**Guided pneumatic slide cylinder, 30 mm stroke**

**Who needs it**
We supply machine builders. They use small air slides to push, lift and place grippers and light tools. They want drive and guide as one unit that bolts on.

**What it must do**
- Stroke 30 mm. Each end can be shortened by at least 4 mm, with hand tools and the unit mounted.
- Payload 2 kg, in any attitude.
- 500 mm/s with 0.2 kg; 200 mm/s with 2 kg. The unit absorbs its own stops.
- At 0.5 MPa: 100 N out, 75 N back. Lifts 2 kg at 0.3 MPa.
- No play at the tool.

**Size and mass, adjusters included**
- Extended: 150 mm long, 80 mm wide, 42 mm high at most.
- 0.5 kg at most.

**What it must fit**
- Table top 34 mm above the mounting base.
- Base: two M5 threads on the centre line, 40 mm apart, that also pass M4 bolts from above; 4 mm locating pins 22 mm toward the port side.
- Table: four M4, 31 mm across by 35 mm along; 4 mm locating pins on the centre line.
- Front: two M5, 44 mm apart, 15.5 mm above the base.
- Two M5 air ports, 40 mm apart, on the left as seen from behind, looking the way the slide extends.
- Two of the customer's 4 mm round switches on the right.

**Environment**
- Clean indoor machines, -10 to 60 °C.
- Filtered air without oil, 0.15 to 0.7 MPa; proof pressure 1.05 MPa. The customer fits the valve and speed controls.

**Commercial**
- 3,000 a year.
- Factory cost of €60 or less.

**Design reasoning**

**What the brief comes down to**

- Thrust: 100 N at 0.5 MPa needs 200 mm² of piston.
- Stops: with about 0.19 kg of moving parts (estimated), the two duty points carry 0.5 × 0.39 × 0.5² = 0.049 J and 0.5 × 2.19 × 0.2² = 0.044 J. I rate the stops for 0.055 J.
- The hard stop is the worst load case. The payload's weight is only 20 N.

**1. Two small bores, because the mounting screws own the centre line**

One 16 mm bore has 201 mm², but it would lie across the base holes, which must run right through. Two 10 mm bores reach only 157 × 0.5 = 79 N. Two 12 mm bores, 22 mm apart, give 226 × 0.5 = 113 N out. With 6 mm rods they give 170 × 0.5 = 85 N back.

**2. Guide above the cylinders**

End to end, two 70 mm lengths and the stroke make 170 mm, over the limit. So a 21 mm high body carries a rail, and a channel-shaped table runs over it to the 34 mm top. The table is 71 mm long. When home it stops 1 mm short of the rear bracket.

**3. Both adjusters on the port side**

An M8 bolt above the table would break the 42 mm height, since its nut alone is 13.5 mm across corners. A side bracket on both flanks would make 86 mm of width, and the right flank belongs to the switches. So the extension bolt stands beside the table, 35.5 mm from the centre line, and meets a block on the table's side. The retraction bolt stands behind the table's own side wall and needs no block.

Each bolt is M8 × 1 and carries a polyurethane tip 6 mm across and 2 mm thick. I assume 900 N/mm for the tip. At 0.7 MPa the thrust is 158.3 N, so the knock is 158.3 + √(158.3² + 2 × 900 × 55) = 511 N. The tip yields 511/900 = 0.57 mm. The front bolt's 21.5 mm length covers 9.5 mm of bracket, a 4 mm nut, 5 mm of adjustment and the ends.

**4. Crossed rollers, because the stop is off centre**

The knock turns the table with 511 × 35.5 = 18.1 N m.

- Rods as guides: two 6 mm rods would bend at 18,100/2/21.2 = 427 MPa, too much for stainless 303.
- 3 mm balls in vee grooves: about 270 N at each contact point gives some 6,700 MPa, where 4,200 MPa is the usual static limit.
- 3 mm rollers, eight a row, each crossed with the next: the outermost takes 18,100 × 14/(√2 × 336) = 533 N. The tip also lies above the rods and the load, which adds 158 × 16.5 + 353 × 11.5 = 6,700 N mm and brings it to about 730 N. On 1.8 mm of line that is about 3,150 MPa, against a usual 4,000 MPa.

Rail and guide bars are O1 tool steel at 60 HRC. At home their grooves overlap by 35.5 mm, and an eight-roller cage at 4 mm pitch takes 33.4 mm. A ninth roller would not fit. Stop plates keep the rows from creeping out. Three M3 set screws press one bar inward and take out the play.

The rail sits in a 1.5 mm deep seat. With edges broken, 0.9 mm of flank over 49 mm takes the turning moment at 18,100 × 6/(0.9 × 49²) = 50 MPa.

**5. Rods that push without steering**

Two rods fixed in the end plate would fight the rollers. Each therefore ends in a spool-shaped bushing in an open slot, with 0.5 mm of float to each side and 0.1 mm along. The slots open downward, so the finished guide drops over both bushings.

**6. A front plate that stays shut**

At the extension stop the rods push with 158 N and the load pulls with up to 353 N, both below the joint. The plate pivots on its top edge, so each M3 screw sees (158 × 22.7 + 353 × 17.7)/5.2/2 = 946 N. Tightened to 1.5 N m it holds about 2,500 N. Two 2.5 mm pins locate the plate. A window lets the rail's nose enter when the table is home.

**7. One air port for two bores**

Each port continues as a 2 mm hole through the near bore into the far one, so there is no plug to leak. At 500 mm/s the air moves at 226 × 500/3.14 = 36 m/s, which is no restriction. The holes open into 12.8 mm mouths, so a piston seal going in from the front passes the hole there unsqueezed. The bores are greased for life, since the air carries no oil. A ring magnet on the piston beside the switch grooves works the switches. The unit itself has no cable or hose.

**Making 3,000 a year for the price**

- Body and table: own extrusions in 6063-T6, sawn, milled and hard anodised. Milling them from solid would cut the whole channel and every groove from each piece; a die pays that off at this volume.
- End plate, stop block, brackets: milled from 6061-T6 flat bar, anodised.
- Rail and guide bars: milled soft, hardened, ground, oiled.
- Rods and bushings (stainless 303), pistons and seal supports (brass), rod covers, piston spacer and magnet holder (6061-T6), adjuster bolts (free-cutting steel): turned.
- Roller cages and head caps: moulded acetal. One cage replaces a row of loose spacers.
- End pad, rod bumpers, bolt tips: moulded polyurethane (TPU).
- Stop plates: stamped stainless 304.
- Bought: rollers, seals, O-rings, circlips, magnet, pins, screws, lock nuts.

**Assembly and service**

1. Fit head caps and circlips at the rear of the greased bores.
2. Build each rod with bumper, spacer or magnet, piston and seal; push it in from the front.
3. Add rod covers, rod seals over a sleeve, supports and circlips. Test for leaks. Screw on the bushings.
4. Build the guide on the bench, because the body hides the bars' screws. Set the preload, then tighten the second bar. Fit the end plate.
5. Lower the guide over the bushings and bolt the rail from the base.
6. Fit block, brackets, bolts and nuts; set the stroke.

Seal service is the reverse, and the preload stays untouched.

**Check against the brief**

- Stroke: met, 30 mm. Adjustment: met, 5 mm at each end, by a 4 mm key and a 12 mm spanner with the unit mounted.
- Payload and both speeds: within the stops' rating for a load centred between the front M5 holes, 0.049 J at most against 0.055 J. Not shown yet: the brackets and their screws must be worked out for the 511 N knock before release. A load far off centre is to be tested. The tip's rate is assumed, so the stops are to be tested.
- Force: 113 N and 85 N before seal drag. I estimate 7 N of drag at low pressure and it grows with pressure, so both net forces are to be tested.
- Lifting 2 kg at 0.3 MPa: met, 51 N against 21.5 N of weight and the drag.
- Play: to be tested after preload.
- Size: met, 132.5 × 70.5 × 37 mm.
- Mass: about 0.46 kg estimated (0.26 aluminium, 0.18 steel, 0.02 the rest); to be weighed.
- Mounting patterns, table height, ports and switch places: met. Base M5 40 mm apart, bored 4.2 mm right through, pins 22 mm to port; table M4 31 × 35 mm, top at 34 mm; front M5 44 mm apart, 15.5 mm up; ports 40 mm apart on the left, two switch grooves on the right.
- Pressure: the thinnest wall around the pressurised bore is 2.1 mm, so 1.05 × 6.4/2.1 = 3.2 MPa at proof. Proof and running at 0.15 MPa are to be tested.
- Temperature: to be tested. At 60 °C the table outgrows the steel between the bars' screws by about 32 × 0.0000115 × 40 = 0.015 mm; whether any preload is left is to be calculated first.
- Cost: not costed, so €60 is still open; parts and assembly need prices. Extrusions, moulded cages and stamped plates serve it.

Trade-offs I accept, and two open points:
- Full payload and top speed don't go together, and the slide must not run without speed controls.
- The rear bracket stands 3 mm above the table top and the front one 1.5 mm, so wide tooling needs a riser.
- Only 1.25 mm of metal separates the stop block's front counterbore from its stop face; this goes into the stop test. Open: its stress under the knock must be worked out, and both counterbores moved back in a longer block if that is too high, since only 1 mm lies between them.
- The roller tracks are open, so the slide suits clean places only.
- Nothing locks the slide when air fails. An upright one needs a pilot check valve. Open: the buyer must be asked to fit it.

design.py (build123d, millimetres) builds the pieces and their assembly, and ends with product, the parts list, where each made piece names the folder of its shop programs. Its other words: bodies: what moves as one, the first standing still; joins: how the copies of a body hold; joints: a tree, each at 0 in the pose drawn; after: joints that move first; holds_by: the pair that keeps a setting, or hand, or load; flexible: thin and springy; stops: copies that meet at the end of a range; couples: gears, screws, belts and cables; order: each copy with the way it comes from, and how far; show: about six seconds of the product at work; stands: false if it is held, hung or bolted down; mounted: what a wall, door or bench holds; comes_out: pulls right out; planet: wheels on a carrier; carries: the load of its use; yearly: how many are made in a year; spec: the ratings, loads, sizes and flows of such a product; drives: what moves each axis; tools: tool points with their payload. Part 1 of 2:

FILE: design.py
"""Twin-piston air slide table, 12 mm bores, 30 mm stroke, mirrored layout, with both stroke adjusters.

It is drawn extended, end plate down, bolted to a machine by its base. z is the travel, x runs across the bores.
Body, table, end plate and brackets all take y from the mounting base, and x from the centre line.
"""

import math

from build123d import *


# Main sizes
STROKE = 30
HEIGHT = 34  # mounting base to table top
HALF_WIDTH = 27.5  # centre line to the port side
BORE_D = 12
BORE_X, BORE_Y = 11, 10.5
HOME_GAP = 2  # end plate to body, retracted
EDGE = 0.3  # broken edges and hole mouths
SIDES = (-1, 1)

# Threads and holes
PITCH = {2: 0.4, 3: 0.5, 4: 0.7, 5: 0.8, 8: 1}  # ISO metric; M8 is fine
CLEAR = {2: 2.2, 3: 3.4, 4: 4.5}
COUNTERBORE = {3: 6.2, 4: 7.5}
CAP_HEAD = {3: (5.5, 2.5), 4: (7, 3)}  # ISO 4762: head, hexagon socket
SUNK = 4.3  # counterbore that just hides an M4 head
SUNK_HEAD = 4.5  # ISO 10642 M2
POINT = 140  # drills
TAP_LEAD, CHIP_ROOM = 2.2, 1.6  # pitches from a blind thread's last full turn to the tap's tip, and on to the end of the drilled hole
FIT_ROOM = 0.04  # added to hard anodised bores and seats: the coat takes 0.025 of it
DOWEL_D, DOWEL_DEPTH, DOWEL_SLOT = 4 + FIT_ROOM, 3.5, 5 + FIT_ROOM  # 4 H9 once coated, a slip fit on ISO 2338 pins

# End plate
PLATE_T = 8
PLATE_Y = (3, 33.5)
PLATE_STEP = 3.7  # depth of the wide part of each slot
WAIST_SLOT = (7.5, 9)  # across the seat, across the mouth
FLANGE_SLOT = (11.5, 13)
WINDOW_W, WINDOW_Y, WINDOW_R = 21, (18.5, 29), 2.5  # takes the rail's nose
TOOL_HOLES = [(side * 22, 15.5) for side in SIDES]  # M5
PLATE_SCREWS, PLATE_SUNK = [(side * 23.5, 28) for side in SIDES], 3.3  # M3, set toward the rods, so that the joint stays shut at the stops
PLATE_PINS, PIN_D, PIN_L = [(side * 18.5, 31) for side in SIDES], 2.5, 8  # ISO 2338; they locate the plate on the table
PIN_GRIP, PIN_DEPTH, PIN_PILOT_D, PIN_PILOT_DEPTH = 0.01, 4.5, 2.3, 5.5  # tight in the plate, a slip fit in the table
MARK_X, MARK_DEPTH = -23, 0.25  # fine groove on the port side
PAD_Y, PAD_D, DIMPLE_D, DIMPLE_DEPTH = 13.5, 9, 4, 0.8
PAD_SEAT_D, PAD_SEAT_DEPTH = 6, 4
STEM_D, STEM_GRIP = 4, 0.2  # hole for the pad's stem, and the oversize of a polyurethane stem
BARB, BARB_L, BARB_PLAY = 0.3, 1.5, 0.2

# Body
BODY_AT = PLATE_T + HOME_GAP + STROKE
BODY_L, BODY_H = 70, 21
GROOVE_SIDE = 24  # centre line to the side with the switch grooves
SEAT_Y = 19.5  # floor of the rail's seat, whose flanks take the turning moment of the stops
REBATE_X, REBATE_Y = -23, 20.5  # on the port side
CORNER = 0.4  # of the extrusions
RELIEF_W, RELIEF_ANGLE, RELIEF_CROWN, RELIEF_R = 11, 55, 9.7, 1
SWITCH_D, SWITCH_MOUTH, SWITCH_DEPTH, SWITCH_PITCH = 4.4, 3.2, 2.8, 8  # for 4 mm round switches
MOUNT_Z, MOUNT_THREAD = (15, 55), 10  # M5
DOWEL_X = -22
RAIL_SCREW_Z, RAIL_SCREW_BORE = (4.5, 38), 8  # M4
PORT_Z, PORT_THREAD = (20, 60), 5  # M5 air ports to ISO 16030
PASSAGE_D = 2  # from each port to the far bore; a finer drill can't reach so deep
SEAT_D, FRONT_SEAT, REAR_SEAT = 14, 10, 4.5
MOUTH_D, FRONT_MOUTH, REAR_MOUTH = 12.8, 21.5, 10.5  # the passages open here, clear of a piston seal on its way in
HONED_D = BORE_D + FIT_ROOM  # 12 H8 and Ra 0.4 once coated
LEAD_IN, LEAD_ANGLE = 0.3, 30  # eases the seals into the bores
LEAD_SLOPE = math.tan(math.radians(LEAD_ANGLE))
LEAD_L = LEAD_IN / LEAD_SLOPE
RING_GROOVE_D, RING_GROOVE_W, RING_EDGE = 14.6, 1.1, 1.5  # DIN 472 14 x 1
RECESS, RECESS_PLAY = 1, 0.1  # seats of the front bracket and the stop block
REAR_THREAD = 6.7  # M4, for the rear bracket
SIDE_THREAD = 5.9  # M4, for the front bracket, short of the rod cover's seat

# Table
TABLE_L = 71
TABLE_CHAMFER = 2.5
LIP_X, LIP_Y = 23.8, 21.5
FLOOR_X, FLOOR_Y = 10.5, 28  # the guide bars' seat: its inner edge, its height
CHANNEL_RELIEF, TOP_RELIEF, RELIEF_X = 1, 0.5, 10  # strips along the middle
PRELOAD_GAP = 0.4  # behind the adjustable bar
SKIN = 0.3  # of the extrusions, on faces that are milled
RUN_OUT_Z, RUN_OUT_R = 3, 10  # the adjustable bar's seat ends in an arc, short of the front
WORK_X, WORK_Z = 15.5, (9, 44)  # M4
WORK_SINK = 5.4
ACCESS_D = 9
END_THREAD = 7.8

# Crossed roller guide
TRACK_X, TRACK_Y = 9.5, 25
TRACK_GAP = 1.2  # between rail and bar
ROLLER_D, ROLLER_L, ROLLER_PITCH, ROLLERS = 3, 2.8, 4, 8
VEE = ROLLER_D / math.sqrt(2)  # track axis to the root of a groove
VEE_RELIEF_W, VEE_RELIEF = 0.5, 0.2
TRACK_LEAD_D = 4  # countersink that leads the rollers into each end of a track
GUIDE_L, RAIL_L = 53.5, 52  # their rear ends
RAIL_AT = BODY_AT - 3
RAIL_W = 2 * TRACK_X - TRACK_GAP
SEAT_W = RAIL_W + FIT_ROOM
RAIL_ACCESS_D = 8
GUIDE_BACK, GUIDE_T = 20, 6
GUIDE_SCREW_X, GUIDE_SUNK = 16, 3.2
GUIDE_SCREW_Z = (-16.75, -7.25, 7.25, 16.75)  # M3, from the bar's middle
PRELOAD_Z, PRELOAD_L = (GUIDE_SCREW_Z[0], 0, GUIDE_SCREW_Z[-1]), 6  # M3
STOPPER_T, STOPPER_H, STOPPER_R = 2, 5.6, 1
GUIDE_STOPPER_W, STOPPER_SCREW_X = 8.8, 5  # from the track's axis on a bar, from the centre line on the rail
M2_THREAD = 4.3
GUIDE_MID = TABLE_L - STOPPER_T - GUIDE_L / 2  # from the table's front
SPACER_L, SPACER_H, SPACER_T = 33.4, 5.8, 0.8  # the resin spacers of a row are moulded as one cage
SPACER_VEE, SPACER_W = 1.8, 2.6  # the blocks between the rollers
POCKET_H, POCKET_L = 4.1, 2.8  # shorter than a roller is thick: it snaps in past the lips
CRADLE_D, CRADLE_L = 3.1, 2.6  # seat at 45 degrees behind the lips, in which the roller turns freely
SPACER_AT = PLATE_T + GUIDE_MID - GUIDE_L / 2 + STROKE / 2 + 0.5 + SPACER_L / 2
ROLLER_Z = [(k - (ROLLERS - 1) / 2) * ROLLER_PITCH for k in range(ROLLERS)]
ROLLER_WAYS = [Vector((-1) ** k, 1, 0).normalized() for k in range(ROLLERS)]  # each is crossed with the next

# Rod and floating bushing
ROD_D, ROD_PLAY, ROD_L = 6, 0.04, 50.5  # between the shoulders
FRONT_STUD, NECK_D, NECK_L = 6, 3, 1.2  # M4
FLATS, FLATS_L = 5, 3  # they run out in a lead-in for the rod seal
BUSH_AT, BUSH_L, BUSH_D, WAIST_D, BUSH_FLOAT = 1, 9.5, 9.5, 6.5, 0.05
KEY, KEY_PILOT = 4, 4.1  # hexagon sockets of bushing and adjuster
BUSH_KEY_DEPTH, BUSH_PILOT_DEPTH = 2.5, 3.2
ROD_AT = BUSH_AT + BUSH_L

# Piston
PISTON_D, PISTON_LAND, PISTON_BOSS_D, PISTON_L = 11.9, 1.2, 9, 5.5
PISTON_GROOVE_D, PISTON_GROOVE_W = 8, 1.9
PISTON_FLATS = 7  # for a spanner
HOLDER_D, HOLDER_L, HOLDER_BORE, HUB_D, HUB_L = 11.8, 4, 4.1, 6.8, 2.2
MAGNET_D, MAGNET_BORE, MAGNET_T = 11, 7, 2
BUMPER_D, BUMPER_T, BEAD_D, BEAD_T = 10, 2.5, 5.3, 1  # its bead snaps into a groove in the rod
BEAD_GROOVE_D, BEAD_GROOVE_W = 5.1, 1.5
BEAD_GROOVE_AT = ROD_L - BUMPER_T - BARB_PLAY
PISTON_SEAL = (7.8, 12.4, 1.5)  # free: bore, outside, width
REAR_STUD = HOLDER_L + PISTON_L
SHOULDER_AT = ROD_AT + ROD_L

# Ends of the bores
PLUG_PLAY, CAP_PLAY = 0.08, 0.2  # of turned and of moulded plugs in their seats
RING_PLAY = 0.3  # under each circlip, for the coats and the tolerances of what it holds
SUPPORT_L, SUPPORT_BORE = 3, 6.5
COVER_SPIGOT, COVER_LAND = 7.5, 2
ROD_SEAL_D, ROD_SEAL_H, ROD_SEAL_ROOM, LIP = 10, 3, 3.2, 0.2
ORING_BORE, ORING_CORD, ORING_GROOVE_D, ORING_GROOVE_W = 10, 1.5, 10.4, 2
CAP_SPIGOT, CAP_LAND, CAP_NOSE_D, CAP_NOSE_L = 4.1, 0.9, 10, 0.4
CAP_HOLLOW_D, CAP_FLOOR, CAP_R, DRAFT = 6.5, 1.8, 0.8, 1
CAP_FLAT = 0.5  # on the flange's rim, under the circlip: it keeps the gate's stub clear of the seat
RING_T, RING_LUG, RING_B, RING_HOLE, RING_GAP = 1, 3.7, 1.9, 1.7, 3.8  # DIN 472 14 x 1
RING_FACE = RING_EDGE + RING_GROOVE_W  # from the body's end to the groove's inner wall
PLUG_FACE = RING_EDGE + RING_T + RING_PLAY  # and to what the circlip holds
COVER_FLANGE = FRONT_SEAT - PLUG_FACE - SUPPORT_L
CAP_FLANGE = REAR_SEAT - PLUG_FACE

# Stroke adjusters
SEATED_X = -HALF_WIDTH + RECESS
BLOCK_X, BLOCK_Y, BLOCK_L, BLOCK_Z = -40.5, (LIP_Y, 32.5), 18.5, 47.5  # z from the table's front
BLOCK_SCREW_Y, BLOCK_SCREW_Z, BLOCK_SUNK = 26, (5, 13.5), 5
FRONT_X, FRONT_Y, FRONT_T, FRONT_Z = -43, (0.5, 35.5), 9.5, 1.5  # z from the body's front
FRONT_CLEAR = 0.5  # to the table's side
FRONT_SCREW_Y, FRONT_SUNK = (5.5, 17), 6
FRONT_BOLT = (-35.5, 27)
REAR_X, REAR_Y, REAR_T = (-29.5, 4.5), (0.5, 37), 8
REAR_ARM_X, BRACKET_R = -17.5, 4.5
REAR_SCREWS = [(x, y) for x in (-22, 0) for y in (5.5, 15.5)]  # M4
REAR_BOLT = (-23.5, 30)
BOLT_D, BOLT_L, BOLT_CHAMFER, ADJUSTMENT = 8, 21.5, 0.7, 5
BOLT_KEY_DEPTH, BOLT_PILOT_DEPTH = 4, 5.5
TIP_D, TIP_T = 6, 2
TIP_STEM_D, TIP_SEAT, DEBURR = 3, 3.5, 0.1  # the stem fills its hole and stands on the flat floor, so the whole head is backed
TIP_NECK, UNDERCUT_D, UNDERCUT_W = 1.5, 3.7, 1  # where the tip's barb springs out
NUT_AF, NUT_T, NUT_CORNERS = 12, 4, 13.5

X, Y, Z = Vector(1, 0, 0), Vector(0, 1, 0), Vector(0, 0, 1)
DOWN = (Align.CENTER, Align.CENTER, Align.MAX)
UP = (Align.CENTER, Align.CENTER, Align.MIN)


def tap_drill(size):
    return round(size - PITCH[size], 1)


def point_length(d):
    return d / 2 / math.tan(math.radians(POINT / 2))


def tap_depth(size, thread):
    """How far the tap's tip goes in to cut that length of full thread."""
    return round(thread + TAP_LEAD * PITCH[size], 1)


def drill_depth(size, thread):
    return round(tap_depth(size, thread) + CHIP_ROOM * PITCH[size], 1)


def mouths(outward, points):
    """Where holes begin, on a face that looks along outward."""
    return [Plane(point, z_dir=outward) for point in points]


def bored(places, d, depth, chamfer_to=0):
    """Flat-bottomed or through holes in the piece that is being built."""
    with Locations(*places):
        Cylinder(d / 2, depth, align=DOWN, mode=Mode.SUBTRACT)
        if chamfer_to:
            Cone(d / 4, chamfer_to / 2, chamfer_to / 2 - d / 4, align=DOWN, mode=Mode.SUBTRACT)


def drilled(places, d, depth):
    """Blind holes that end in the drill's point."""
    bored(places, d, depth)
    with Locations(*[place.offset(-depth) for place in places]):
        Cone(0, d / 2, point_length(d), align=DOWN, mode=Mode.SUBTRACT)


def tapped(places, size, thread, blind=False):
    """Threads with a chamfered mouth; a blind one is tapped and drilled on past its full thread."""
    if blind:
        drilled(places, tap_drill(size), drill_depth(size, thread))
    bored(places, size, tap_depth(size, thread) if blind else thread, size + 2 * EDGE)


def pin_holes(places, d):
    drilled(places, PIN_PILOT_D, PIN_PILOT_DEPTH)
    bored(places, d, PIN_DEPTH, PIN_D + 2 * EDGE)


def track_lead_ins(places):
    with Locations(*places):
        Cone(0, TRACK_LEAD_D / 2, TRACK_LEAD_D / 2, align=DOWN, mode=Mode.SUBTRACT)


def counterbored(places, size, sunk, through, d=0):
    d = d or COUNTERBORE[size]
    bored(places, CLEAR[size], through)
    bored(places, d, sunk, d + EDGE)


def half_section(*points):
    """The section of a round piece, as (diameter, z)."""
    with BuildSketch(Plane.XZ) as section:
        Polygon(*[(d / 2, z) for d, z in points], align=None)
    return section.sketch


def end_edges(part):
    """The outlines of a prism's two end faces."""
    ends = part.faces().sort_by(Axis.Z)
    return ends[0].outer_wire().edges() + ends[-1].outer_wire().edges()


def rim(part, d, z):
    """The circular edge of that diameter at that height."""
    return min(part.edges().filter_by(GeomType.CIRCLE), key=lambda edge: abs(edge.radius - d / 2) + abs(edge.arc_center.Z - z))


def dowel_seats(x, y, zs):
    """A round locating hole and a slot in line with it, in the face at y."""
    with BuildSketch(Plane.XZ.offset(-y)) as seats:
        with Locations((x, zs[0])):
            Circle(DOWEL_D / 2)
        with Locations((x, zs[1])):
            SlotOverall(DOWEL_SLOT, DOWEL_D, rotation=90)
    return seats.sketch


def base_relief():
    run = 3 / math.tan(math.radians(RELIEF_ANGLE))
    with BuildSketch() as relief:
        Polygon((-RELIEF_W / 2, 0), (RELIEF_W / 2, 0), (RELIEF_W / 2 - run, 3), (run - RELIEF_W / 2, 3), align=None)
        with Locations((0, BORE_Y)):
            Circle(RELIEF_CROWN, mode=Mode.SUBTRACT)
        fillet(relief.vertices().group_by(Axis.Y)[-1], RELIEF_R)
    return relief.sketch


def body_section():
    relief, seat = base_relief(), [(SEAT_W / 2 + EDGE, BODY_H), (SEAT_W / 2, BODY_H - EDGE), (SEAT_W / 2, SEAT_Y)]
    with BuildSketch() as section:
        Polygon((-HALF_WIDTH, 0), (GROOVE_SIDE, 0), (GROOVE_SIDE, BODY_H), *seat, *[(-x, y) for x, y in seat[::-1]],
                (REBATE_X, BODY_H), (REBATE_X, REBATE_Y), (-HALF_WIDTH, REBATE_Y), align=None)
        with Locations(*[(side * BORE_X, 0) for side in SIDES]):
            add(relief, mode=Mode.SUBTRACT)
        with Locations(*[(GROOVE_SIDE - SWITCH_DEPTH, BORE_Y + side * SWITCH_PITCH / 2) for side in SIDES]):
            Circle(SWITCH_D / 2, mode=Mode.SUBTRACT)
            Rectangle(SWITCH_DEPTH, SWITCH_MOUTH, align=(Align.MIN, Align.CENTER), mode=Mode.SUBTRACT)
        columns = section.vertices().group_by(Axis.X)
        fillet(columns[0] + columns[-1], CORNER)
    return section.sketch


def cylinder_bore():
    def end(seat, mouth):
        return [(0, 0), (SEAT_D + 2 * EDGE, 0), (SEAT_D, EDGE), (SEAT_D, RING_EDGE), (RING_GROOVE_D, RING_EDGE), (RING_GROOVE_D, RING_FACE), (SEAT_D, RING_FACE),
                (SEAT_D, seat), (MOUTH_D + 2 * LEAD_IN, seat), (MOUTH_D, seat + LEAD_L), (MOUTH_D, mouth), (HONED_D + 2 * LEAD_IN, mouth), (HONED_D, mouth + LEAD_L)]

    section = half_section(*end(FRONT_SEAT, FRONT_MOUTH), *[(d, BODY_L - z) for d, z in end(REAR_SEAT, REAR_MOUTH)][::-1])
    with BuildPart() as bore:
        revolve(section, Axis.Z)
    return bore.part


def make_body():
    section, bore = body_section(), cylinder_bore()
    with BuildPart() as body:
        extrude(section, BODY_L)
        # cylinder bores, with the seats of rod cover and head cap and their circlip grooves
        with Locations(*[(side * BORE_X, BORE_Y) for side in SIDES]):
            add(bore, mode=Mode.SUBTRACT)
        # base: mounting threads that also pass M4 bolts from above, rail screws, locating hole and slot
        mounts = mouths(-Y, [(0, 0, z) for z in MOUNT_Z])
        bored(mounts, tap_drill(5), BODY_H)
        tapped(mounts, 5, tap_depth(5, MOUNT_THREAD))
        counterbored(mouths(-Y, [(0, 0, z) for z in RAIL_SCREW_Z]), 4, SUNK, BODY_H, RAIL_SCREW_BORE)
        extrude(dowel_seats(DOWEL_X, 0, MOUNT_Z), DOWEL_DEPTH, dir=Y, mode=Mode.SUBTRACT)
        chamfer(body.edges(Select.LAST).group_by(Axis.Y)[0], EDGE)
        # port side: air ports, cross passages, seat of the front bracket
        ports = mouths(-X, [(-HALF_WIDTH, BORE_Y, z) for z in PORT_Z])
        tapped(ports, 5, PORT_THREAD, blind=True)
        bored(ports, PASSAGE_D, HALF_WIDTH + BORE_X)
        with Locations((SEATED_X, BODY_H / 2, FRONT_Z + FRONT_T / 2)):
            Box(RECESS, BODY_H, FRONT_T + RECESS_PLAY, align=(Align.MAX, Align.CENTER, Align.CENTER), mode=Mode.SUBTRACT)
        tapped(mouths(-X, [(SEATED_X, y, FRONT_Z + FRONT_T / 2) for y in FRONT_SCREW_Y]), 4, SIDE_THREAD, blind=True)
        # rear face: screws of the rear bracket
        tapped(mouths(Z, [(x, y, BODY_L) for x, y in REAR_SCREWS]), 4, REAR_THREAD, blind=True)
    return body.part


def table_section():
    def half(side, wall):
        points = [(RELIEF_X, FLOOR_Y + CHANNEL_RELIEF), (FLOOR_X, FLOOR_Y), (wall, FLOOR_Y), (wall, FLOOR_Y - GUIDE_T), (LIP_X, FLOOR_Y - GUIDE_T),
                  (LIP_X, LIP_Y), (HALF_WIDTH, LIP_Y), (HALF_WIDTH, HEIGHT - TABLE_CHAMFER), (HALF_WIDTH - TABLE_CHAMFER, HEIGHT),
                  (RELIEF_X + TOP_RELIEF, HEIGHT), (RELIEF_X, HEIGHT - TOP_RELIEF)]
        return [(side * x, y) for x, y in points][::side]

    with BuildSketch() as section:
        Polygon(*half(1, GUIDE_BACK + PRELOAD_GAP), *half(-1, GUIDE_BACK), align=None)
        columns = section.vertices().group_by(Axis.X)
        fillet(columns[0] + columns[-1], CORNER)
    return section.sketch


ACCESS_Z = [z + HOME_GAP for z in MOUNT_Z]  # over the mounting holes when the table is home


RUN_OUT = (GUIDE_BACK + PRELOAD_GAP - RUN_OUT_R, RUN_OUT_Z + RUN_OUT_R)  # centre of the arc


def make_table():
    section, web, crown = table_section(), HEIGHT - FLOOR_Y, HEIGHT - TOP_RELIEF
    with BuildPart() as table:
        extrude(section, TABLE_L)
        # top: work holes, locating hole and slot, access to the mounting bolts
        work = [(side * WORK_X, z) for side in SIDES for z in WORK_Z]
        tapped(mouths(Y, [(x, HEIGHT, z) for x, z in work]), 4, web)
        bored(mouths(Y, [(0, crown, z) for z in ACCESS_Z]), ACCESS_D, web, ACCESS_D + 2 * EDGE)
        extrude(dowel_seats(0, crown, WORK_Z), DOWEL_DEPTH, dir=-Y, mode=Mode.SUBTRACT)
        chamfer(table.edges(Select.LAST).group_by(Axis.Y)[-1], EDGE)
        # channel: the skin that stays ahead of the adjustable bar's seat, and the guide bars' screws
        with BuildSketch(Plane.XZ.offset(-FLOOR_Y)):
            with Locations((FLOOR_X, 0)):
                Rectangle(GUIDE_BACK + PRELOAD_GAP - FLOOR_X, RUN_OUT[1], align=(Align.MIN, Align.MIN))
            with Locations(RUN_OUT):
                Circle(RUN_OUT_R, mode=Mode.SUBTRACT)
        extrude(amount=SKIN, dir=-Y)
        bored(mouths(-Y, [(x, FLOOR_Y, z) for x, z in work]), 4, web, WORK_SINK)
        tapped(mouths(-Y, [(side * GUIDE_SCREW_X, FLOOR_Y, GUIDE_MID + z) for side in SIDES for z in GUIDE_SCREW_Z]), 3, web)
        # walls: preload screws, seat of the stop block
        tapped(mouths(X, [(HALF_WIDTH, TRACK_Y, GUIDE_MID + z) for z in PRELOAD_Z]), 3, HALF_WIDTH - GUIDE_BACK)
        with Locations((SEATED_X, LIP_Y, BLOCK_Z + BLOCK_L / 2)):
            Box(RECESS, HEIGHT - LIP_Y, BLOCK_L + RECESS_PLAY, align=(Align.MAX, Align.MIN, Align.CENTER), mode=Mode.SUBTRACT)
        tapped(mouths(-X, [(SEATED_X, BLOCK_SCREW_Y, BLOCK_Z + z) for z in BLOCK_SCREW_Z]), 4, -SEATED_X - GUIDE_BACK)
        # front face: the end plate's screws and pins
        tapped(mouths(-Z, [(x, y, 0) for x, y in PLATE_SCREWS]), 3, END_THREAD, blind=True)
        pin_holes(mouths(-Z, [(x, y, 0) for x, y in PLATE_PINS]), PIN_D + FIT_ROOM)
    return table.part


def flared_slots(seat, mouth):
    """Round seats about both rods that widen toward the base, as a lead-in for the bushings."""
    reach = BORE_Y - PLATE_Y[0]
    flare = math.asin(mouth / 2 / math.hypot(reach, mouth / 2)) - math.asin(seat / 2 / math.hypot(reach, mouth / 2))
    x, y = seat / 2 * math.cos(flare), seat / 2 * math.sin(flare)
    with BuildSketch() as slot:
        with BuildLine():
            ThreePointArc((x, y), (0, seat / 2), (-x, y))
            Polyline((-x, y), (-mouth / 2, -reach), (mouth / 2, -reach), (x, y))
        make_face()
    with BuildSketch() as slots:
        with Locations(*[(side * BORE_X, BORE_Y) for side in SIDES]):
            add(slot.sketch)
    return slots.sketch


def plate_outline():
    with BuildSketch() as outline:
        with Locations((0, PLATE_Y[0])):
            Rectangle(2 * HALF_WIDTH, PLATE_Y[1] - PLATE_Y[0], align=(Align.CENTER, Align.MIN))
        chamfer(outline.vertices().group_by(Axis.Y)[-1], TABLE_CHAMFER - (HEIGHT - PLATE_Y[1]))
        chamfer(outline.vertices().group_by(Axis.Y)[0], EDGE)
    return outline.sketch


def plate_window():
    with BuildSketch() as window:
        with Locations((0, sum(WINDOW_Y) / 2)):
            RectangleRounded(WINDOW_W, WINDOW_Y[1] - WINDOW_Y[0], WINDOW_R)
    return window.sketch


def make_end_plate():
    outline, window = plate_outline(), plate_window()
    narrow, wide = flared_slots(*WAIST_SLOT), flared_slots(*FLANGE_SLOT)
    with BuildPart() as plate:
        extrude(outline, PLATE_T)
        chamfer(end_edges(plate), EDGE)
        extrude(narrow, PLATE_T, dir=Z, mode=Mode.SUBTRACT)
        extrude(wide, PLATE_STEP, dir=Z, mode=Mode.SUBTRACT)
        extrude(window, PLATE_T, mode=Mode.SUBTRACT)
        tapped(mouths(-Z, [(x, y, 0) for x, y in TOOL_HOLES]), 5, PLATE_T)
        counterbored(mouths(-Z, [(x, y, 0) for x, y in PLATE_SCREWS]), 3, PLATE_SUNK, PLATE_T)
        pin_holes(mouths(Z, [(x, y, PLATE_T) for x, y in PLATE_PINS]), PIN_D - PIN_GRIP)
        bored(mouths(-Z, [(0, PAD_Y, 0)]), PAD_SEAT_D, PAD_SEAT_DEPTH)
        bored(mouths(Z, [(0, PAD_Y, PLATE_T)]), STEM_D, PLATE_T, STEM_D + 2 * EDGE)
        with BuildSketch():
            with Locations((MARK_X, PLATE_Y[0])):
                RegularPolygon(MARK_DEPTH, 4)
        extrude(amount=PLATE_T, mode=Mode.SUBTRACT)
    return plate.part


def track_section():
    """The two facing 90 degree grooves about a track's axis, with a relief at each root."""
    with BuildSketch() as track:
        RegularPolygon(VEE, 4)
        Rectangle(2 * (VEE + VEE_RELIEF), VEE_RELIEF_W)
    return track.sketch


RAIL_Y = (SEAT_Y - TRACK_Y, FLOOR_Y - TRACK_Y)
RAIL_HOLE_Z = [BODY_AT + z - RAIL_AT for z in RAIL_SCREW_Z]
RAIL_ACCESS_Z = BODY_AT + MOUNT_Z[0] - RAIL_AT


def make_rail():
    """Origin: the front end, midway between the tracks."""
    track, height = track_section(), RAIL_Y[1] - RAIL_Y[0]
    with BuildPart() as rail:
        with BuildSketch() as section:
            with Locations((0, RAIL_Y[0])):
                Rectangle(RAIL_W, height, align=(Align.CENTER, Align.MIN))
            chamfer(section.vertices(), EDGE)
            with Locations(*[(side * TRACK_X, 0) for side in SIDES]):
                add(track, mode=Mode.SUBTRACT)
        extrude(amount=RAIL_L)
        tapped(mouths(-Y, [(0, RAIL_Y[0], z) for z in RAIL_HOLE_Z]), 4, height)
        bored(mouths(Y, [(0, RAIL_Y[1], RAIL_ACCESS_Z)]), RAIL_ACCESS_D, height)
        for end, outward in ((0, -Z), (RAIL_L, Z)):
            tapped(mouths(outward, [(side * STOPPER_SCREW_X, 0, end) for side in SIDES]), 2, M2_THREAD, blind=True)
            track_lead_ins(mouths(outward, [(side * TRACK_X, 0, end) for side in SIDES]))
    return rail.part


GUIDE_X = (TRACK_GAP / 2, GUIDE_BACK - TRACK_X)


def make_guide_bar():
    """Origin: the middle of its length, on the track's axis. Turned end for end it serves the other side."""
    track = track_section()
    with BuildPart() as bar:
        with BuildSketch(Plane.XY.offset(-GUIDE_L / 2)) as section:
            with Locations((GUIDE_X[0], 0)):
                Rectangle(GUIDE_X[1] - GUIDE_X[0], GUIDE_T, align=(Align.MIN, Align.CENTER))
            chamfer(section.vertices(), EDGE)
            add(track, mode=Mode.SUBTRACT)
        extrude(amount=GUIDE_L)
        counterbored(mouths(-Y, [(GUIDE_SCREW_X - TRACK_X, -GUIDE_T / 2, z) for z in GUIDE_SCREW_Z]), 3, GUIDE_SUNK, GUIDE_T)
        for end in SIDES:
            tapped(mouths(Z * end, [(STOPPER_SCREW_X, 0, end * GUIDE_L / 2)]), 2, M2_THREAD, blind=True)
            track_lead_ins(mouths(Z * end, [(0, 0, end * GUIDE_L / 2)]))
    return bar.part


RAIL_STOPPER_X = [side * STOPPER_SCREW_X for side in SIDES]


def stopper(width, holes):
    with BuildPart() as plate:
        with BuildSketch():
            RectangleRounded(width, STOPPER_H, STOPPER_R)
        extrude(amount=STOPPER_T)
        bored(mouths(Z, [(x, 0, STOPPER_T) for x in holes]), CLEAR[2], STOPPER_T, SUNK_HEAD)
    return plate.part


def make_guide_stopper():
    return stopper(GUIDE_STOPPER_W, [0])


def make_rail_stopper():
    return stopper(RAIL_W, RAIL_STOPPER_X)


def make_roller_spacer():
    """A strip that runs in the gap, with a block between each two rollers that runs in the grooves and cradles both."""
    with BuildPart() as spacer:
        with BuildSketch():
            RegularPolygon(SPACER_VEE, 4)
            Rectangle(SPACER_W, SPACER_H, mode=Mode.INTERSECT)
            Rectangle(SPACER_T, SPACER_H)
        extrude(amount=SPACER_L / 2, both=True)
        with Locations(*[(0, 0, z) for z in ROLLER_Z]):
            Box(SPACER_W, POCKET_H, POCKET_L, mode=Mode.SUBTRACT)
        with Locations(*[Plane(Z * z, z_dir=way) for z, way in zip(ROLLER_Z, ROLLER_WAYS)]):
            Cylinder(CRADLE_D / 2, CRADLE_L, mode=Mode.SUBTRACT)
    return spacer.part


def make_roller():
    with BuildPart() as roller:
        Cylinder(ROLLER_D / 2, ROLLER_L)
        chamfer(roller.edges().filter_by(GeomType.CIRCLE), 0.15)
    return roller.part


def rod_profile(d=ROD_D - ROD_PLAY):
    """From the front stud's tip to the rear stud's; z = 0 is the front shoulder."""
    def stud(length):
        return [(NECK_D, length), (4, length - 0.5), (4, NECK_L + 0.5), (NECK_D, NECK_L), (NECK_D, 0), (d - 2 * EDGE, 0), (d, -EDGE)]

    groove = [(d, BEAD_GROOVE_AT), (BEAD_GROOVE_D, BEAD_GROOVE_AT), (BEAD_GROOVE_D, BEAD_GROOVE_AT + BEAD_GROOVE_W), (d, BEAD_GROOVE_AT + BEAD_GROOVE_W)]
    return [(dia, -z) for dia, z in stud(FRONT_STUD)] + groove + [(dia, ROD_L + z) for dia, z in stud(REAR_STUD)][::-1]


def make_piston_rod():
    section = half_section((0, -FRONT_STUD), *rod_profile(), (0, ROD_L + REAR_STUD))
    with BuildPart() as rod:
        revolve(section, Axis.Z)
        with BuildSketch(Plane.YZ):
            Polygon((FLATS / 2, 0), (ROD_D / 2, 0), (ROD_D / 2, FLATS_L + (ROD_D - FLATS) / 2 / LEAD_SLOPE), (FLATS / 2, FLATS_L), align=None)
            mirror(about=Plane.YZ)
        extrude(amount=ROD_D / 2, both=True, mode=Mode.SUBTRACT)
    return rod.part


WAIST_Z = (PLATE_STEP - BUSH_FLOAT - BUSH_AT, PLATE_T + BUSH_FLOAT - BUSH_AT)


def make_floating_bushing():
    section = half_section((0, 0), (BUSH_D - 2 * EDGE, 0), (BUSH_D, EDGE), (BUSH_D, WAIST_Z[0]), (WAIST_D, WAIST_Z[0]), (WAIST_D, WAIST_Z[1]),
                           (BUSH_D, WAIST_Z[1]), (BUSH_D, BUSH_L - EDGE), (BUSH_D - 2 * EDGE, BUSH_L), (0, BUSH_L))
    with BuildPart() as bushing:
        revolve(section, Axis.Z)
        tapped(mouths(Z, [(0, 0, BUSH_L)]), 4, BUSH_L)
        drilled(mouths(-Z, [(0, 0, 0)]), KEY_PILOT, BUSH_PILOT_DEPTH)
        with BuildSketch():
            RegularPolygon(KEY / 2, 6, major_radius=False)
        extrude(amount=BUSH_KEY_DEPTH, mode=Mode.SUBTRACT)
    return bushing.part


PISTON_GROOVE_Z = (PISTON_LAND, PISTON_LAND + PISTON_GROOVE_W)
PISTON_CROWN = PISTON_GROOVE_Z[1] + PISTON_LAND


def make_piston():
    section = half_section((4, EDGE), (4 + 2 * EDGE, 0), (PISTON_D, 0), (PISTON_D, PISTON_GROOVE_Z[0]), (PISTON_GROOVE_D, PISTON_GROOVE_Z[0]), (PISTON_GROOVE_D, PISTON_GROOVE_Z[1]),
                           (PISTON_D, PISTON_GROOVE_Z[1]), (PISTON_D, PISTON_CROWN - EDGE), (PISTON_D - 2 * EDGE, PISTON_CROWN),
                           (PISTON_BOSS_D, PISTON_CROWN), (PISTON_BOSS_D, PISTON_L), (4, PISTON_L))
    with BuildPart() as piston:
        revolve(section, Axis.Z)
        with Locations(*[(0, side * (PISTON_FLATS + PISTON_BOSS_D) / 2, PISTON_CROWN) for side in SIDES]):
            Box(PISTON_BOSS_D, PISTON_BOSS_D, PISTON_L - PISTON_CROWN, align=UP, mode=Mode.SUBTRACT)
    return piston.part


def make_magnet_holder():
    section = half_section((HOLDER_BORE, EDGE), (HOLDER_BORE + 2 * EDGE, 0), (HOLDER_D, 0), (HOLDER_D, HOLDER_L - HUB_L), (HUB_D, HOLDER_L - HUB_L), (HUB_D, HOLDER_L - EDGE),
                           (HUB_D - 2 * EDGE, HOLDER_L), (HOLDER_BORE, HOLDER_L))
    with BuildPart() as holder:
        revolve(section, Axis.Z)
    return holder.part


def make_piston_spacer():
    section = half_section((HOLDER_BORE, EDGE), (HOLDER_BORE + 2 * EDGE, 0), (HOLDER_D, 0), (HOLDER_D, HOLDER_L - EDGE), (HOLDER_D - 2 * EDGE, HOLDER_L), (HOLDER_BORE, HOLDER_L))
    with BuildPart() as spacer:
        revolve(section, Axis.Z)
    return spacer.part


def make_ring_magnet():
    with BuildPart() as magnet:
        with BuildSketch():
            Circle(MAGNET_D / 2)
            Circle(MAGNET_BORE / 2, mode=Mode.SUBTRACT)
        extrude(amount=MAGNET_T)
    return magnet.part


def make_rod_bumper():
    section = half_section((BEAD_D, 0), (BUMPER_D, 0), (BUMPER_D, BUMPER_T), (ROD_D, BUMPER_T), (ROD_D, BEAD_T), (BEAD_D, BEAD_T))
    with BuildPart() as bumper:
        revolve(section, Axis.Z)
    return bumper.part


FLANGE_D, SPIGOT_D = SEAT_D - PLUG_PLAY, MOUTH_D - PLUG_PLAY


def make_seal_support():
    section = half_section((SUPPORT_BORE, EDGE), (SUPPORT_BORE + 2 * EDGE, 0), (FLANGE_D, 0), (FLANGE_D, SUPPORT_L - EDGE), (FLANGE_D - 2 * EDGE, SUPPORT_L),
                           (SUPPORT_BORE, SUPPORT_L))
    with BuildPart() as support:
        revolve(section, Axis.Z)
    return support.part


def make_rod_cover():
    """Origin: the shoulder that rests on the bore's step. The spigot points to +z."""
    floor, groove = ROD_SEAL_ROOM - COVER_FLANGE, (COVER_LAND, COVER_LAND + ORING_GROOVE_W)
    section = half_section((ROD_SEAL_D + 2 * EDGE, -COVER_FLANGE), (FLANGE_D, -COVER_FLANGE), (FLANGE_D, 0), (SPIGOT_D, 0), (SPIGOT_D, groove[0]),
                           (ORING_GROOVE_D, groove[0]), (ORING_GROOVE_D, groove[1]), (SPIGOT_D, groove[1]), (SPIGOT_D, COVER_SPIGOT - LEAD_IN),
                           (SPIGOT_D - 2 * LEAD_IN, COVER_SPIGOT), (ROD_D + 2 * EDGE, COVER_SPIGOT), (ROD_D, COVER_SPIGOT - EDGE), (ROD_D, floor),
                           (ROD_SEAL_D, floor), (ROD_SEAL_D, EDGE - COVER_FLANGE))
    with BuildPart() as cover:
        revolve(section, Axis.Z)
    return cover.part


CAP_GROOVE_Z = (-CAP_LAND, -CAP_LAND - ORING_GROOVE_W)
CAP_D, CAP_SPIGOT_D = SEAT_D - CAP_PLAY, MOUTH_D - CAP_PLAY


def make_head_cap():
    """Origin: the shoulder that rests on the bore's step. Its nose ends just behind the rear port."""
    nose, floor = CAP_NOSE_L - CAP_SPIGOT, CAP_FLOOR - CAP_SPIGOT
    taper = 2 * (CAP_FLANGE - floor) * math.tan(math.radians(DRAFT))
    section = half_section((0, -CAP_SPIGOT), (CAP_NOSE_D, -CAP_SPIGOT), (CAP_NOSE_D, nose), (CAP_SPIGOT_D - 2 * EDGE, nose), (CAP_SPIGOT_D, nose + EDGE),
                           (CAP_SPIGOT_D, CAP_GROOVE_Z[1]), (ORING_GROOVE_D, CAP_GROOVE_Z[1]), (ORING_GROOVE_D, CAP_GROOVE_Z[0]), (CAP_SPIGOT_D, CAP_GROOVE_Z[0]),
                           (CAP_SPIGOT_D, 0), (CAP_D, 0), (CAP_D, CAP_FLANGE), (CAP_HOLLOW_D, CAP_FLANGE), (CAP_HOLLOW_D - taper, floor), (0, floor))
    with BuildPart() as cap:
        revolve(section, Axis.Z)
        fillet(rim(cap, CAP_HOLLOW_D - taper, floor), CAP_R)
        fillet([rim(cap, CAP_NOSE_D, nose), rim(cap, CAP_SPIGOT_D, 0), *[rim(cap, ORING_GROOVE_D, z) for z in CAP_GROOVE_Z]], EDGE)
        with Locations((0, CAP_D / 2 - CAP_FLAT)):
            Box(CAP_D, CAP_FLAT, 2 * CAP_FLANGE, align=(Align.CENTER, Align.MIN, Align.CENTER), mode=Mode.SUBTRACT)
    return cap.part


def make_end_pad():
    """Origin: under the head. The barb springs out in the plate's counterbore."""
    neck, floor = PAD_SEAT_DEPTH - PLATE_T - BARB_PLAY, HOME_GAP - DIMPLE_DEPTH
    section = half_section((0, floor), (DIMPLE_D - 2 * EDGE, floor), (DIMPLE_D, HOME_GAP), (PAD_D - 2 * EDGE, HOME_GAP), (PAD_D, HOME_GAP - EDGE), (PAD_D, 0),
                           (STEM_D + STEM_GRIP, 0), (STEM_D, neck), (STEM_D + 2 * BARB, neck), (STEM_D - 2 * EDGE, neck - BARB_L), (0, neck - BARB_L))
    with BuildPart() as pad:
        revolve(section, Axis.Z)
    return pad.part


def block_outline():
    with BuildSketch() as outline:
        Polygon((BLOCK_X, BLOCK_Y[0]), (SEATED_X, BLOCK_Y[0]), (SEATED_X, BLOCK_Y[1]), (BLOCK_X, BLOCK_Y[1]), align=None)
        chamfer(outline.vertices(), EDGE)
    return outline.sketch


def make_stop_block():
    outline = block_outline()
    with BuildPart() as block:
        extrude(outline, BLOCK_L)
        chamfer(end_edges(block), EDGE)
        counterbored(mouths(-X, [(BLOCK_X, BLOCK_SCREW_Y, z) for z in BLOCK_SCREW_Z]), 4, BLOCK_SUNK, SEATED_X - BLOCK_X)
    return block.part


def front_outline():
    """The foot lies in the body's recess; the arm stands back from the table."""
    arm, step = -HALF_WIDTH - FRONT_CLEAR, RECESS + FRONT_CLEAR
    with BuildSketch() as outline:
        Polygon((FRONT_X, FRONT_Y[0]), (SEATED_X, FRONT_Y[0]), (SEATED_X, REBATE_Y - step / 2), (arm, REBATE_Y + step / 2), (arm, FRONT_Y[1]), (FRONT_X, FRONT_Y[1]), align=None)
        rows = outline.vertices().group_by(Axis.Y)
        fillet(rows[2], BRACKET_R)
        rows = outline.vertices().group_by(Axis.Y)
        chamfer(rows[0] + rows[-1], EDGE)
    return outline.sketch


def make_front_bracket():
    outline = front_outline()
    with BuildPart() as bracket:
        extrude(outline, FRONT_T)
        chamfer(end_edges(bracket), EDGE)
        counterbored(mouths(-X, [(FRONT_X, y, FRONT_T / 2) for y in FRONT_SCREW_Y]), 4, FRONT_SUNK, SEATED_X - FRONT_X)
        for end, outward in ((0, -Z), (FRONT_T, Z)):
            tapped(mouths(outward, [(*FRONT_BOLT, end)]), BOLT_D, FRONT_T)
    return bracket.part


def rear_outline():
    with BuildSketch() as outline:
        Polygon((REAR_X[0], REAR_Y[0]), (REAR_X[1], REAR_Y[0]), (REAR_X[1], REBATE_Y), (REAR_ARM_X, REBATE_Y), (REAR_ARM_X, REAR_Y[1]), (REAR_X[0], REAR_Y[1]), align=None)
        inner, *outer = outline.vertices().sort_by_distance((REAR_ARM_X, REBATE_Y, 0))
        chamfer(outer, EDGE)
        fillet(outline.vertices().sort_by_distance(inner)[0], BRACKET_R)
    return outline.sketch


def make_rear_bracket():
    outline = rear_outline()
    with BuildPart() as bracket:
        extrude(outline, REAR_T)
        chamfer(end_edges(bracket), EDGE)
        counterbored(mouths(Z, [(x, y, REAR_T) for x, y in REAR_SCREWS]), 4, SUNK, REAR_T)
        for end, outward in ((0, -Z), (REAR_T, Z)):
            tapped(mouths(outward, [(*REAR_BOLT, end)]), BOLT_D, REAR_T)
    return bracket.part


def make_adjuster_bolt():
    """Origin: the end that carries the tip."""
    with BuildPart() as bolt:
        Cylinder(BOLT_D / 2, BOLT_L, align=UP)
        chamfer(end_edges(bolt), BOLT_CHAMFER)
        bored(mouths(-Z, [(0, 0, 0)]), TIP_STEM_D, TIP_SEAT, TIP_STEM_D + 2 * DEBURR)
        bored(mouths(-Z, [(0, 0, TIP_NECK)]), UNDERCUT_D, UNDERCUT_W)
        drilled(mouths(Z, [(0, 0, BOLT_L)]), KEY_PILOT, BOLT_PILOT_DEPTH)
        with BuildSketch(Plane.XY.offset(BOLT_L)):
            RegularPolygon(KEY / 2, 6, major_radius=False)
        extrude(amount=-BOLT_KEY_DEPTH, mode=Mode.SUBTRACT)
    return bolt.part


def make_bolt_tip():
    """Origin: under the head, on the bolt's end."""
    neck = TIP_NECK + DEBURR
    section = half_section((0, -TIP_T), (TIP_D - EDGE / 3, -TIP_T), (TIP_D, 0), (TIP_STEM_D + STEM_GRIP, 0), (TIP_STEM_D, neck), (TIP_STEM_D + 2 * BARB, neck),
                           (TIP_STEM_D, TIP_NECK + UNDERCUT_W), (TIP_STEM_D, TIP_SEAT - DEBURR), (TIP_STEM_D - 2 * DEBURR, TIP_SEAT), (0, TIP_SEAT))
    with BuildPart() as tip:
        revolve(section, Axis.Z)
    return tip.part


def make_lock_nut():
    crown = (NUT_CORNERS - NUT_AF) / 2 * math.tan(math.radians(30))
    blank = half_section((BOLT_D, 0), (NUT_AF - EDGE, 0), (NUT_CORNERS, crown), (NUT_CORNERS, NUT_T - crown), (NUT_AF - EDGE, NUT_T), (BOLT_D, NUT_T))
    with BuildPart() as nut:
        revolve(blank, Axis.Z)
        with BuildSketch():
            RegularPolygon(NUT_AF / 2, 6, major_radius=False)
        extrude(amount=NUT_T, mode=Mode.INTERSECT)
    return nut.part


def socket_screw(section, key, top, depth):
    with BuildPart() as screw:
        revolve(section, Axis.Z)
        with BuildSketch(Plane.XY.offset(top)):
            RegularPolygon(key / 2, 6, major_radius=False)
        extrude(amount=-depth, mode=Mode.SUBTRACT)
    return screw.part


def make_cap_screw(size, length):
    (head, key), tip = CAP_HEAD[size], 0.12 * size
    section = half_section((0, -length), (size - 2 * tip, -length), (size, tip - length), (size, 0), (head, 0), (head, 0.9 * size), (0.9 * head, size), (0, size))
    return socket_screw(section, key, size, 0.55 * size)


def make_stopper_screw():
    section = half_section((0, -6), (1.6, -6), (2, -5.8), (2, 1 - SUNK_HEAD / 2), (SUNK_HEAD, 0), (0, 0))
    return socket_screw(section, 1.3, 0, 0.9)


def make_preload_screw():
    section = half_section((0, -PRELOAD_L), (2.3, -PRELOAD_L), (3, 0.35 - PRELOAD_L), (3, 0), (0, 0))
    return socket_screw(section, 1.5, 0, 2.3)


def make_plate_pin():
    with BuildPart() as pin:
        Cylinder(PIN_D / 2, PIN_L, align=UP)
        chamfer(end_edges(pin), 0.1 * PIN_D)
    return pin.part


def make_o_ring():
    with BuildPart() as o_ring:
        Torus((ORING_BORE + ORING_CORD) / 2, ORING_CORD / 2)
    return o_ring.part


def make_piston_seal():
    bore, outside, width = PISTON_SEAL
    with BuildPart() as seal:
        with BuildSketch(Plane.XZ):
            with Locations(((bore + outside) / 4, 0)):
                SlotOverall((outside - bore) / 2, width)
        revolve(axis=Axis.Z)
    return seal.part


def make_rod_seal():
    """A U-cup with its heel on z = 0 and its lips, drawn free, toward the pressure."""
    h, middle = ROD_SEAL_H, (ROD_D + ROD_SEAL_D) / 2
    section = half_section((ROD_D + LIP, 0), (ROD_SEAL_D - LIP, 0), (ROD_SEAL_D - LIP, 0.4 * h), (ROD_SEAL_D + 2 * LIP, 0.85 * h), (ROD_SEAL_D - LIP, h), (middle + 1, h),
                           (middle, 0.5 * h), (middle - 1, h), (ROD_D + LIP, h), (ROD_D - 2 * LIP, 0.85 * h), (ROD_D + LIP, 0.4 * h))
    with BuildPart() as seal:
        revolve(section, Axis.Z)
    return seal.part


def make_circlip():
    outer = RING_GROOVE_D / 2
    reach, across = outer - RING_LUG + RING_HOLE, RING_GAP / 2 + RING_HOLE
    turn = math.asin(across / reach)
    with BuildPart() as clip:
        with BuildSketch() as flat:
            Circle(outer + RING_B)
            with Locations((0, -0.2 * RING_B)):
                Circle(outer - 0.8 * RING_B, mode=Mode.SUBTRACT)
            with Locations(Location((0, 0, 0), (0, 0, math.degrees(turn)))):
                with Locations((-RING_GAP / 4, -outer)):
                    Rectangle(2 * RING_HOLE + RING_GAP / 2, 2 * RING_LUG)
            mirror(about=Plane.YZ)
            Circle(outer, mode=Mode.INTERSECT)
            Rectangle(RING_GAP, 2 * outer, align=(Align.CENTER, Align.MAX), mode=Mode.SUBTRACT)
            fillet(flat.vertices(), 0.2 * RING_B)
            with Locations(*[(side * across, -reach * math.cos(turn)) for side in SIDES]):
                Circle(RING_HOLE / 2, mode=Mode.SUBTRACT)
        extrude(amount=RING_T)
    return clip.part


def in_bores(z, turns=(0, 0)):
    return [Location((side * BORE_X, BORE_Y, z), (0, 0, turn)) for side, turn in zip(SIDES, turns)]


def facing(outward, points):
    return [place.location for place in mouths(outward, points)]

REAR_AT = BODY_AT + BODY_L
GUIDE_AT = PLATE_T + GUIDE_MID
FRONT_BOLT_AT = PLATE_T + BLOCK_Z - TIP_T
REAR_BOLT_AT = PLATE_T + TABLE_L + STROKE + TIP_T  # set for the full stroke, where the bolt holds by its least, seven turns
BOLTS = [Location((*FRONT_BOLT, FRONT_BOLT_AT), (180, 0, 0)), Location((*REAR_BOLT, REAR_BOLT_AT))]
GUIDE_STOPPER_X = [side * (TRACK_X + STOPPER_SCREW_X) for side in SIDES]
ROWS = dict(zip(SIDES, ("left", "right")))
ROLLER_AXES = [(row * ROLLERS + k + 1, side, Vector(side * TRACK_X, TRACK_Y, SPACER_AT + z), ROLLER_WAYS[k])
               for row, side in enumerate(SIDES) for k, z in enumerate(ROLLER_Z)]

if __name__ == "__main__":
    guide_bar, guide_stopper, rail_stopper = make_guide_bar(), make_guide_stopper(), make_rail_stopper()
    roller_spacer, roller = make_roller_spacer(), make_roller()
    rod, bushing, piston, bumper = make_piston_rod(), make_floating_bushing(), make_piston(), make_rod_bumper()
    rod_cover, seal_support, head_cap = make_rod_cover(), make_seal_support(), make_head_cap()
    o_ring, piston_seal, rod_seal, circlip = make_o_ring(), make_piston_seal(), make_rod_seal(), make_circlip()
    bolt, tip, nut = make_adjuster_bolt(), make_bolt_tip(), make_lock_nut()
    m3x8, m3x12, m4x10, m4x14, m4x16, m4x22 = (make_cap_screw(*size) for size in ((3, 8), (3, 12), (4, 10), (4, 14), (4, 16), (4, 22)))
    stopper_screw, preload_screw, plate_pin = make_stopper_screw(), make_preload_screw(), make_plate_pin()
    guide_ends = [Location((x, TRACK_Y, GUIDE_AT + end * GUIDE_L / 2), (90 - 90 * end, 0, 0)) for end in SIDES for x in GUIDE_STOPPER_X]
    rail_ends = [Location((0, TRACK_Y, RAIL_AT), (180, 0, 0)), Location((0, TRACK_Y, RAIL_AT + RAIL_L))]
    stopper_screws = [end * Pos(0, 0, STOPPER_T) for end in guide_ends] + [end * Pos(x, 0, STOPPER_T) for end in rail_ends for x in RAIL_STOPPER_X]
    o_rings = in_bores(BODY_AT + FRONT_SEAT + COVER_LAND + ORING_GROOVE_W / 2) + in_bores(REAR_AT - REAR_SEAT + sum(CAP_GROOVE_Z) / 2)

    assembly = Compound(children=[
        Location((0, 0, BODY_AT)) * make_body(),  # Body-1
        Location((0, 0, PLATE_T)) * make_table(),  # Table-1
        Location() * make_end_plate(),  # End plate-1
        Location((0, PAD_Y, PLATE_T)) * make_end_pad(),  # End pad-1
        *[p * m3x12 for p in facing(-Z, [(x, y, PLATE_SUNK) for x, y in PLATE_SCREWS])],  # End plate screw
        *[Location((x, y, PLATE_T - PIN_DEPTH)) * plate_pin for x, y in PLATE_PINS],  # End plate pin
        Location((0, TRACK_Y, RAIL_AT)) * make_rail(),  # Rail-1
        *[p * m4x22 for p in facing(-Y, [(0, SUNK, BODY_AT + z) for z in RAIL_SCREW_Z])],  # Rail screw
        *[Location((side * TRACK_X, TRACK_Y, GUIDE_AT), (0, 90 - 90 * side, 0)) * guide_bar for side in SIDES],  # Guide bar
        *[p * m3x8 for p in facing(-Y, [(side * GUIDE_SCREW_X, FLOOR_Y - GUIDE_T + GUIDE_SUNK, GUIDE_AT + z) for side in SIDES for z in GUIDE_SCREW_Z])],  # Guide screw
        *[p * preload_screw for p in facing(X, [(GUIDE_BACK + PRELOAD_L, TRACK_Y, GUIDE_AT + z) for z in PRELOAD_Z])],  # Preload screw
        *[p * guide_stopper for p in guide_ends],  # Guide stopper
        *[p * rail_stopper for p in rail_ends],  # Rail stopper
        *[p * stopper_screw for p in stopper_screws],  # Stopper screw
        *[Location((side * TRACK_X, TRACK_Y, SPACER_AT)) * roller_spacer for side in SIDES],  # Roller spacer
        *[Plane(at, z_dir=axis).location * roller for _, _, at, axis in ROLLER_AXES],  # Roller
        *[p * rod for p in in_bores(ROD_AT, (5, 85))],  # Piston rod
        *[p * bushing for p in in_bores(BUSH_AT)],  # Floating bushing
        *[p * bumper for p in in_bores(SHOULDER_AT - BUMPER_T)],  # Rod bumper
        in_bores(SHOULDER_AT)[0] * make_piston_spacer(),  # Piston spacer-1
        in_bores(SHOULDER_AT)[1] * make_magnet_holder(),  # Magnet holder-1
        in_bores(SHOULDER_AT + HOLDER_L - HUB_L)[1] * make_ring_magnet(),  # Ring magnet-1
        *[p * piston for p in in_bores(SHOULDER_AT + HOLDER_L)],  # Piston
        *[p * piston_seal for p in in_bores(SHOULDER_AT + HOLDER_L + sum(PISTON_GROOVE_Z) / 2)],  # Piston seal
        *[p * rod_cover for p in in_bores(BODY_AT + FRONT_SEAT)],  # Rod cover
        *[p * rod_seal for p in in_bores(BODY_AT + PLUG_FACE + SUPPORT_L)],  # Rod seal
        *[p * seal_support for p in in_bores(BODY_AT + PLUG_FACE)],  # Seal support
        *[p * head_cap for p in in_bores(REAR_AT - REAR_SEAT)],  # Head cap
        *[p * o_ring for p in o_rings],  # O-ring
        *[p * circlip for p in in_bores(BODY_AT + RING_EDGE) + in_bores(REAR_AT - RING_EDGE - RING_T)],  # Circlip
        Location((0, 0, PLATE_T + BLOCK_Z)) * make_stop_block(),  # Stop block-1
        *[p * m4x14 for p in facing(-X, [(BLOCK_X + BLOCK_SUNK, BLOCK_SCREW_Y, PLATE_T + BLOCK_Z + z) for z in BLOCK_SCREW_Z])],  # Stop block screw
        Location((0, 0, BODY_AT + FRONT_Z)) * make_front_bracket(),  # Front bracket-1
        *[p * m4x16 for p in facing(-X, [(FRONT_X + FRONT_SUNK, y, BODY_AT + FRONT_Z + FRONT_T / 2) for y in FRONT_SCREW_Y])],  # Front bracket screw
        Location((0, 0, REAR_AT)) * make_rear_bracket(),  # Rear bracket-1
        *[p * m4x10 for p in facing(Z, [(x, y, REAR_AT + REAR_T - SUNK) for x, y in REAR_SCREWS])],  # Rear bracket screw
        *[p * bolt for p in BOLTS],  # Adjuster bolt
        *[p * tip for p in BOLTS],  # Bolt tip
        Location((*FRONT_BOLT, BODY_AT + FRONT_Z - NUT_T), (0, 0, 20)) * nut,  # Lock nut-1
        Location((*REAR_BOLT, REAR_AT + REAR_T), (0, 0, 50)) * nut,  # Lock nut-2
    ])


def copies(name, *numbers):
    return [f"{name}-{n}" for n in numbers]


def put(names, way, travel):
    return {"put": names if isinstance(names, list) else [names], "from": list(way), "travel": travel}


def thread(male, size, start, end):
    return {"male": male, "d": size, "pitch": PITCH[size], "from": list(start), "to": list(end)}


def made(folder, material, finish, **more):
    return {"folder": folder, "material": material, "finish": finish, **more}


def piston_steps(n, between):
    return {"group": f"piston {n}", "steps": [
        {"put": [f"Piston rod-{n}"]}, put(f"Rod bumper-{n}", Z, 15), *[put(name, Z, 12) for name in between],
        put(f"Piston-{n}", Z, 8), put(f"Piston seal-{n}", Z, 6)]}


def cover_steps(n):
    return {"group": f"rod cover {n}", "steps": [{"put": [f"Rod cover-{n}"]}, put(f"O-ring-{n}", Z, 8)]}


def cap_steps(n):
    return {"group": f"head cap {n}", "steps": [{"put": [f"Head cap-{n}"]}, put(f"O-ring-{n + 2}", -Z, 5)]}


def row(n):
    return copies("Roller", *range((n - 1) * ROLLERS + 1, n * ROLLERS + 1))


def row_steps(n):
    """Each roller is pressed in past the lips of its pocket, and stays there, crossed, when the row is lifted."""
    return {"group": f"roller row {n}", "steps": [{"put": [f"Roller spacer-{n}"]}, put(row(n), X, 5)]}


def adjuster_steps(n, inward):
    return {"group": f"adjuster {n}", "steps": [{"put": [f"Adjuster bolt-{n}"]}, put(f"Bolt tip-{n}", inward, 6)]}


ANODISED = "#d6d9dc satin anodised aluminium"
YELLOW = "#c2a628 plastic"
WORKING_BAR, HIGHEST_BAR, PROOF_BAR = 5, 7, 10.5
PUSH_AREA = 2 * math.pi * BORE_D**2 / 4
PULL_AREA = PUSH_AREA - 2 * math.pi * ROD_D**2 / 4
THRUST = PUSH_AREA * HIGHEST_BAR / 10
IMPACT, TIP_RATE = 55, 900  # N mm that the stops are rated for, and N a mm of one tip
KNOCK = round(THRUST + math.sqrt(THRUST**2 + 2 * TIP_RATE * IMPACT))  # newtons on a stop
DEGREES_A_MM = 360 / PITCH[BOLT_D]
TURNS = DEGREES_A_MM * ADJUSTMENT
SNAPPED = [("End pad-1", "End plate-1"), *[(f"{a}-{n}", f"{b}-{n}") for n in (1, 2) for a, b in (("Bolt tip", "Adjuster bolt"), ("Rod bumper", "Piston rod"))]]
LOCKED = [*[(f"{name}-{n}", f"Piston rod-{n}") for n in (1, 2) for name in ("Piston", "Floating bushing")],
          *[(screw, "Table-1") for screw in copies("Preload screw", 1, 2, 3) + copies("Stop block screw", 1, 2) + copies("End plate screw", 1, 2) + copies("Guide screw", *range(1, 9))],
          *[(screw, "Body-1") for screw in copies("Front bracket screw", 1, 2) + copies("Rear bracket screw", 1, 2, 3, 4)],
          *zip(copies("Stopper screw", 1, 2, 3, 4), copies("Guide bar", 1, 2, 1, 2)),
          *[(screw, "Rail-1") for screw in copies("Stopper screw", 5, 6, 7, 8) + copies("Rail screw", 1, 2)]]

product = {
    "name": "Air slide table, twin 12 mm bores, 30 mm stroke, with stroke adjusters",
    "yearly": 3000,
    "pieces": {
        "Body": made("body", "aluminium 6063-T6", ANODISED),  # its bores are honed, and polished again after the coat
        "Table": made("table", "aluminium 6063-T6", ANODISED),
        "End plate": made("end_plate", "aluminium 6061-T6", ANODISED),
        "End pad": made("end_pad", "TPU", YELLOW),
        "Rail": made("rail", "tool steel O1", "steel"),
        "Guide bar": made("guide_bar", "tool steel O1", "steel"),
        "Guide stopper": made("guide_stopper", "stainless steel 304", "#55565a stainless steel"),
        "Rail stopper": made("rail_stopper", "stainless steel 304", "#55565a stainless steel"),
        "Roller spacer": made("roller_spacer", "acetal (POM)", "white plastic"),
        "Piston rod": made("piston_rod", "stainless steel 303", "polished stainless steel", threads=[
            thread(True, 4, Z * -FRONT_STUD, Z * -NECK_L), thread(True, 4, Z * (ROD_L + NECK_L), Z * (ROD_L + REAR_STUD))]),
        "Floating bushing": made("floating_bushing", "stainless steel 303", "#aaa699 stainless steel", threads=[thread(False, 4, Z * BUSH_PILOT_DEPTH, Z * BUSH_L)]),
        "Rod bumper": made("rod_bumper", "TPU", YELLOW),
        "Piston spacer": made("piston_spacer", "aluminium 6061-T6", "aluminium"),
        "Magnet holder": made("magnet_holder", "aluminium 6061-T6", "aluminium"),
        "Piston": made("piston", "brass C360", "brass", threads=[thread(False, 4, Z * 0, Z * PISTON_L)]),
        "Rod cover": made("rod_cover", "aluminium 6061-T6", ANODISED),
        "Seal support": made("seal_support", "brass C360", "nickel"),
        "Head cap": made("head_cap", "acetal (POM)", "black plastic"),
        "Stop block": made("stop_block", "aluminium 6061-T6", "#b9bbbe satin anodised aluminium"),
        "Front bracket": made("front_bracket", "aluminium 6061-T6", ANODISED, threads=[thread(False, BOLT_D, (*FRONT_BOLT, 0), (*FRONT_BOLT, FRONT_T))]),
        "Rear bracket": made("rear_bracket", "aluminium 6061-T6", ANODISED, threads=[thread(False, BOLT_D, (*REAR_BOLT, 0), (*REAR_BOLT, REAR_T))]),
        "Adjuster bolt": made("adjuster_bolt", "free-cutting steel 11SMnPb30", "nickel", threads=[thread(True, BOLT_D, Z * 0, Z * BOLT_L)]),
        "Bolt tip": made("bolt_tip", "TPU", YELLOW),
        "Roller": {"bought": "cylindrical roller 3 x 2.8, hardened and lapped", "material": "bearing steel 100Cr6", "finish": "steel", "grams": 0.15},
        "Ring magnet": {"bought": "ring magnet 11 x 7 x 2, magnetised along, neodymium", "material": "neodymium magnet", "finish": "nickel", "grams": 0.85},
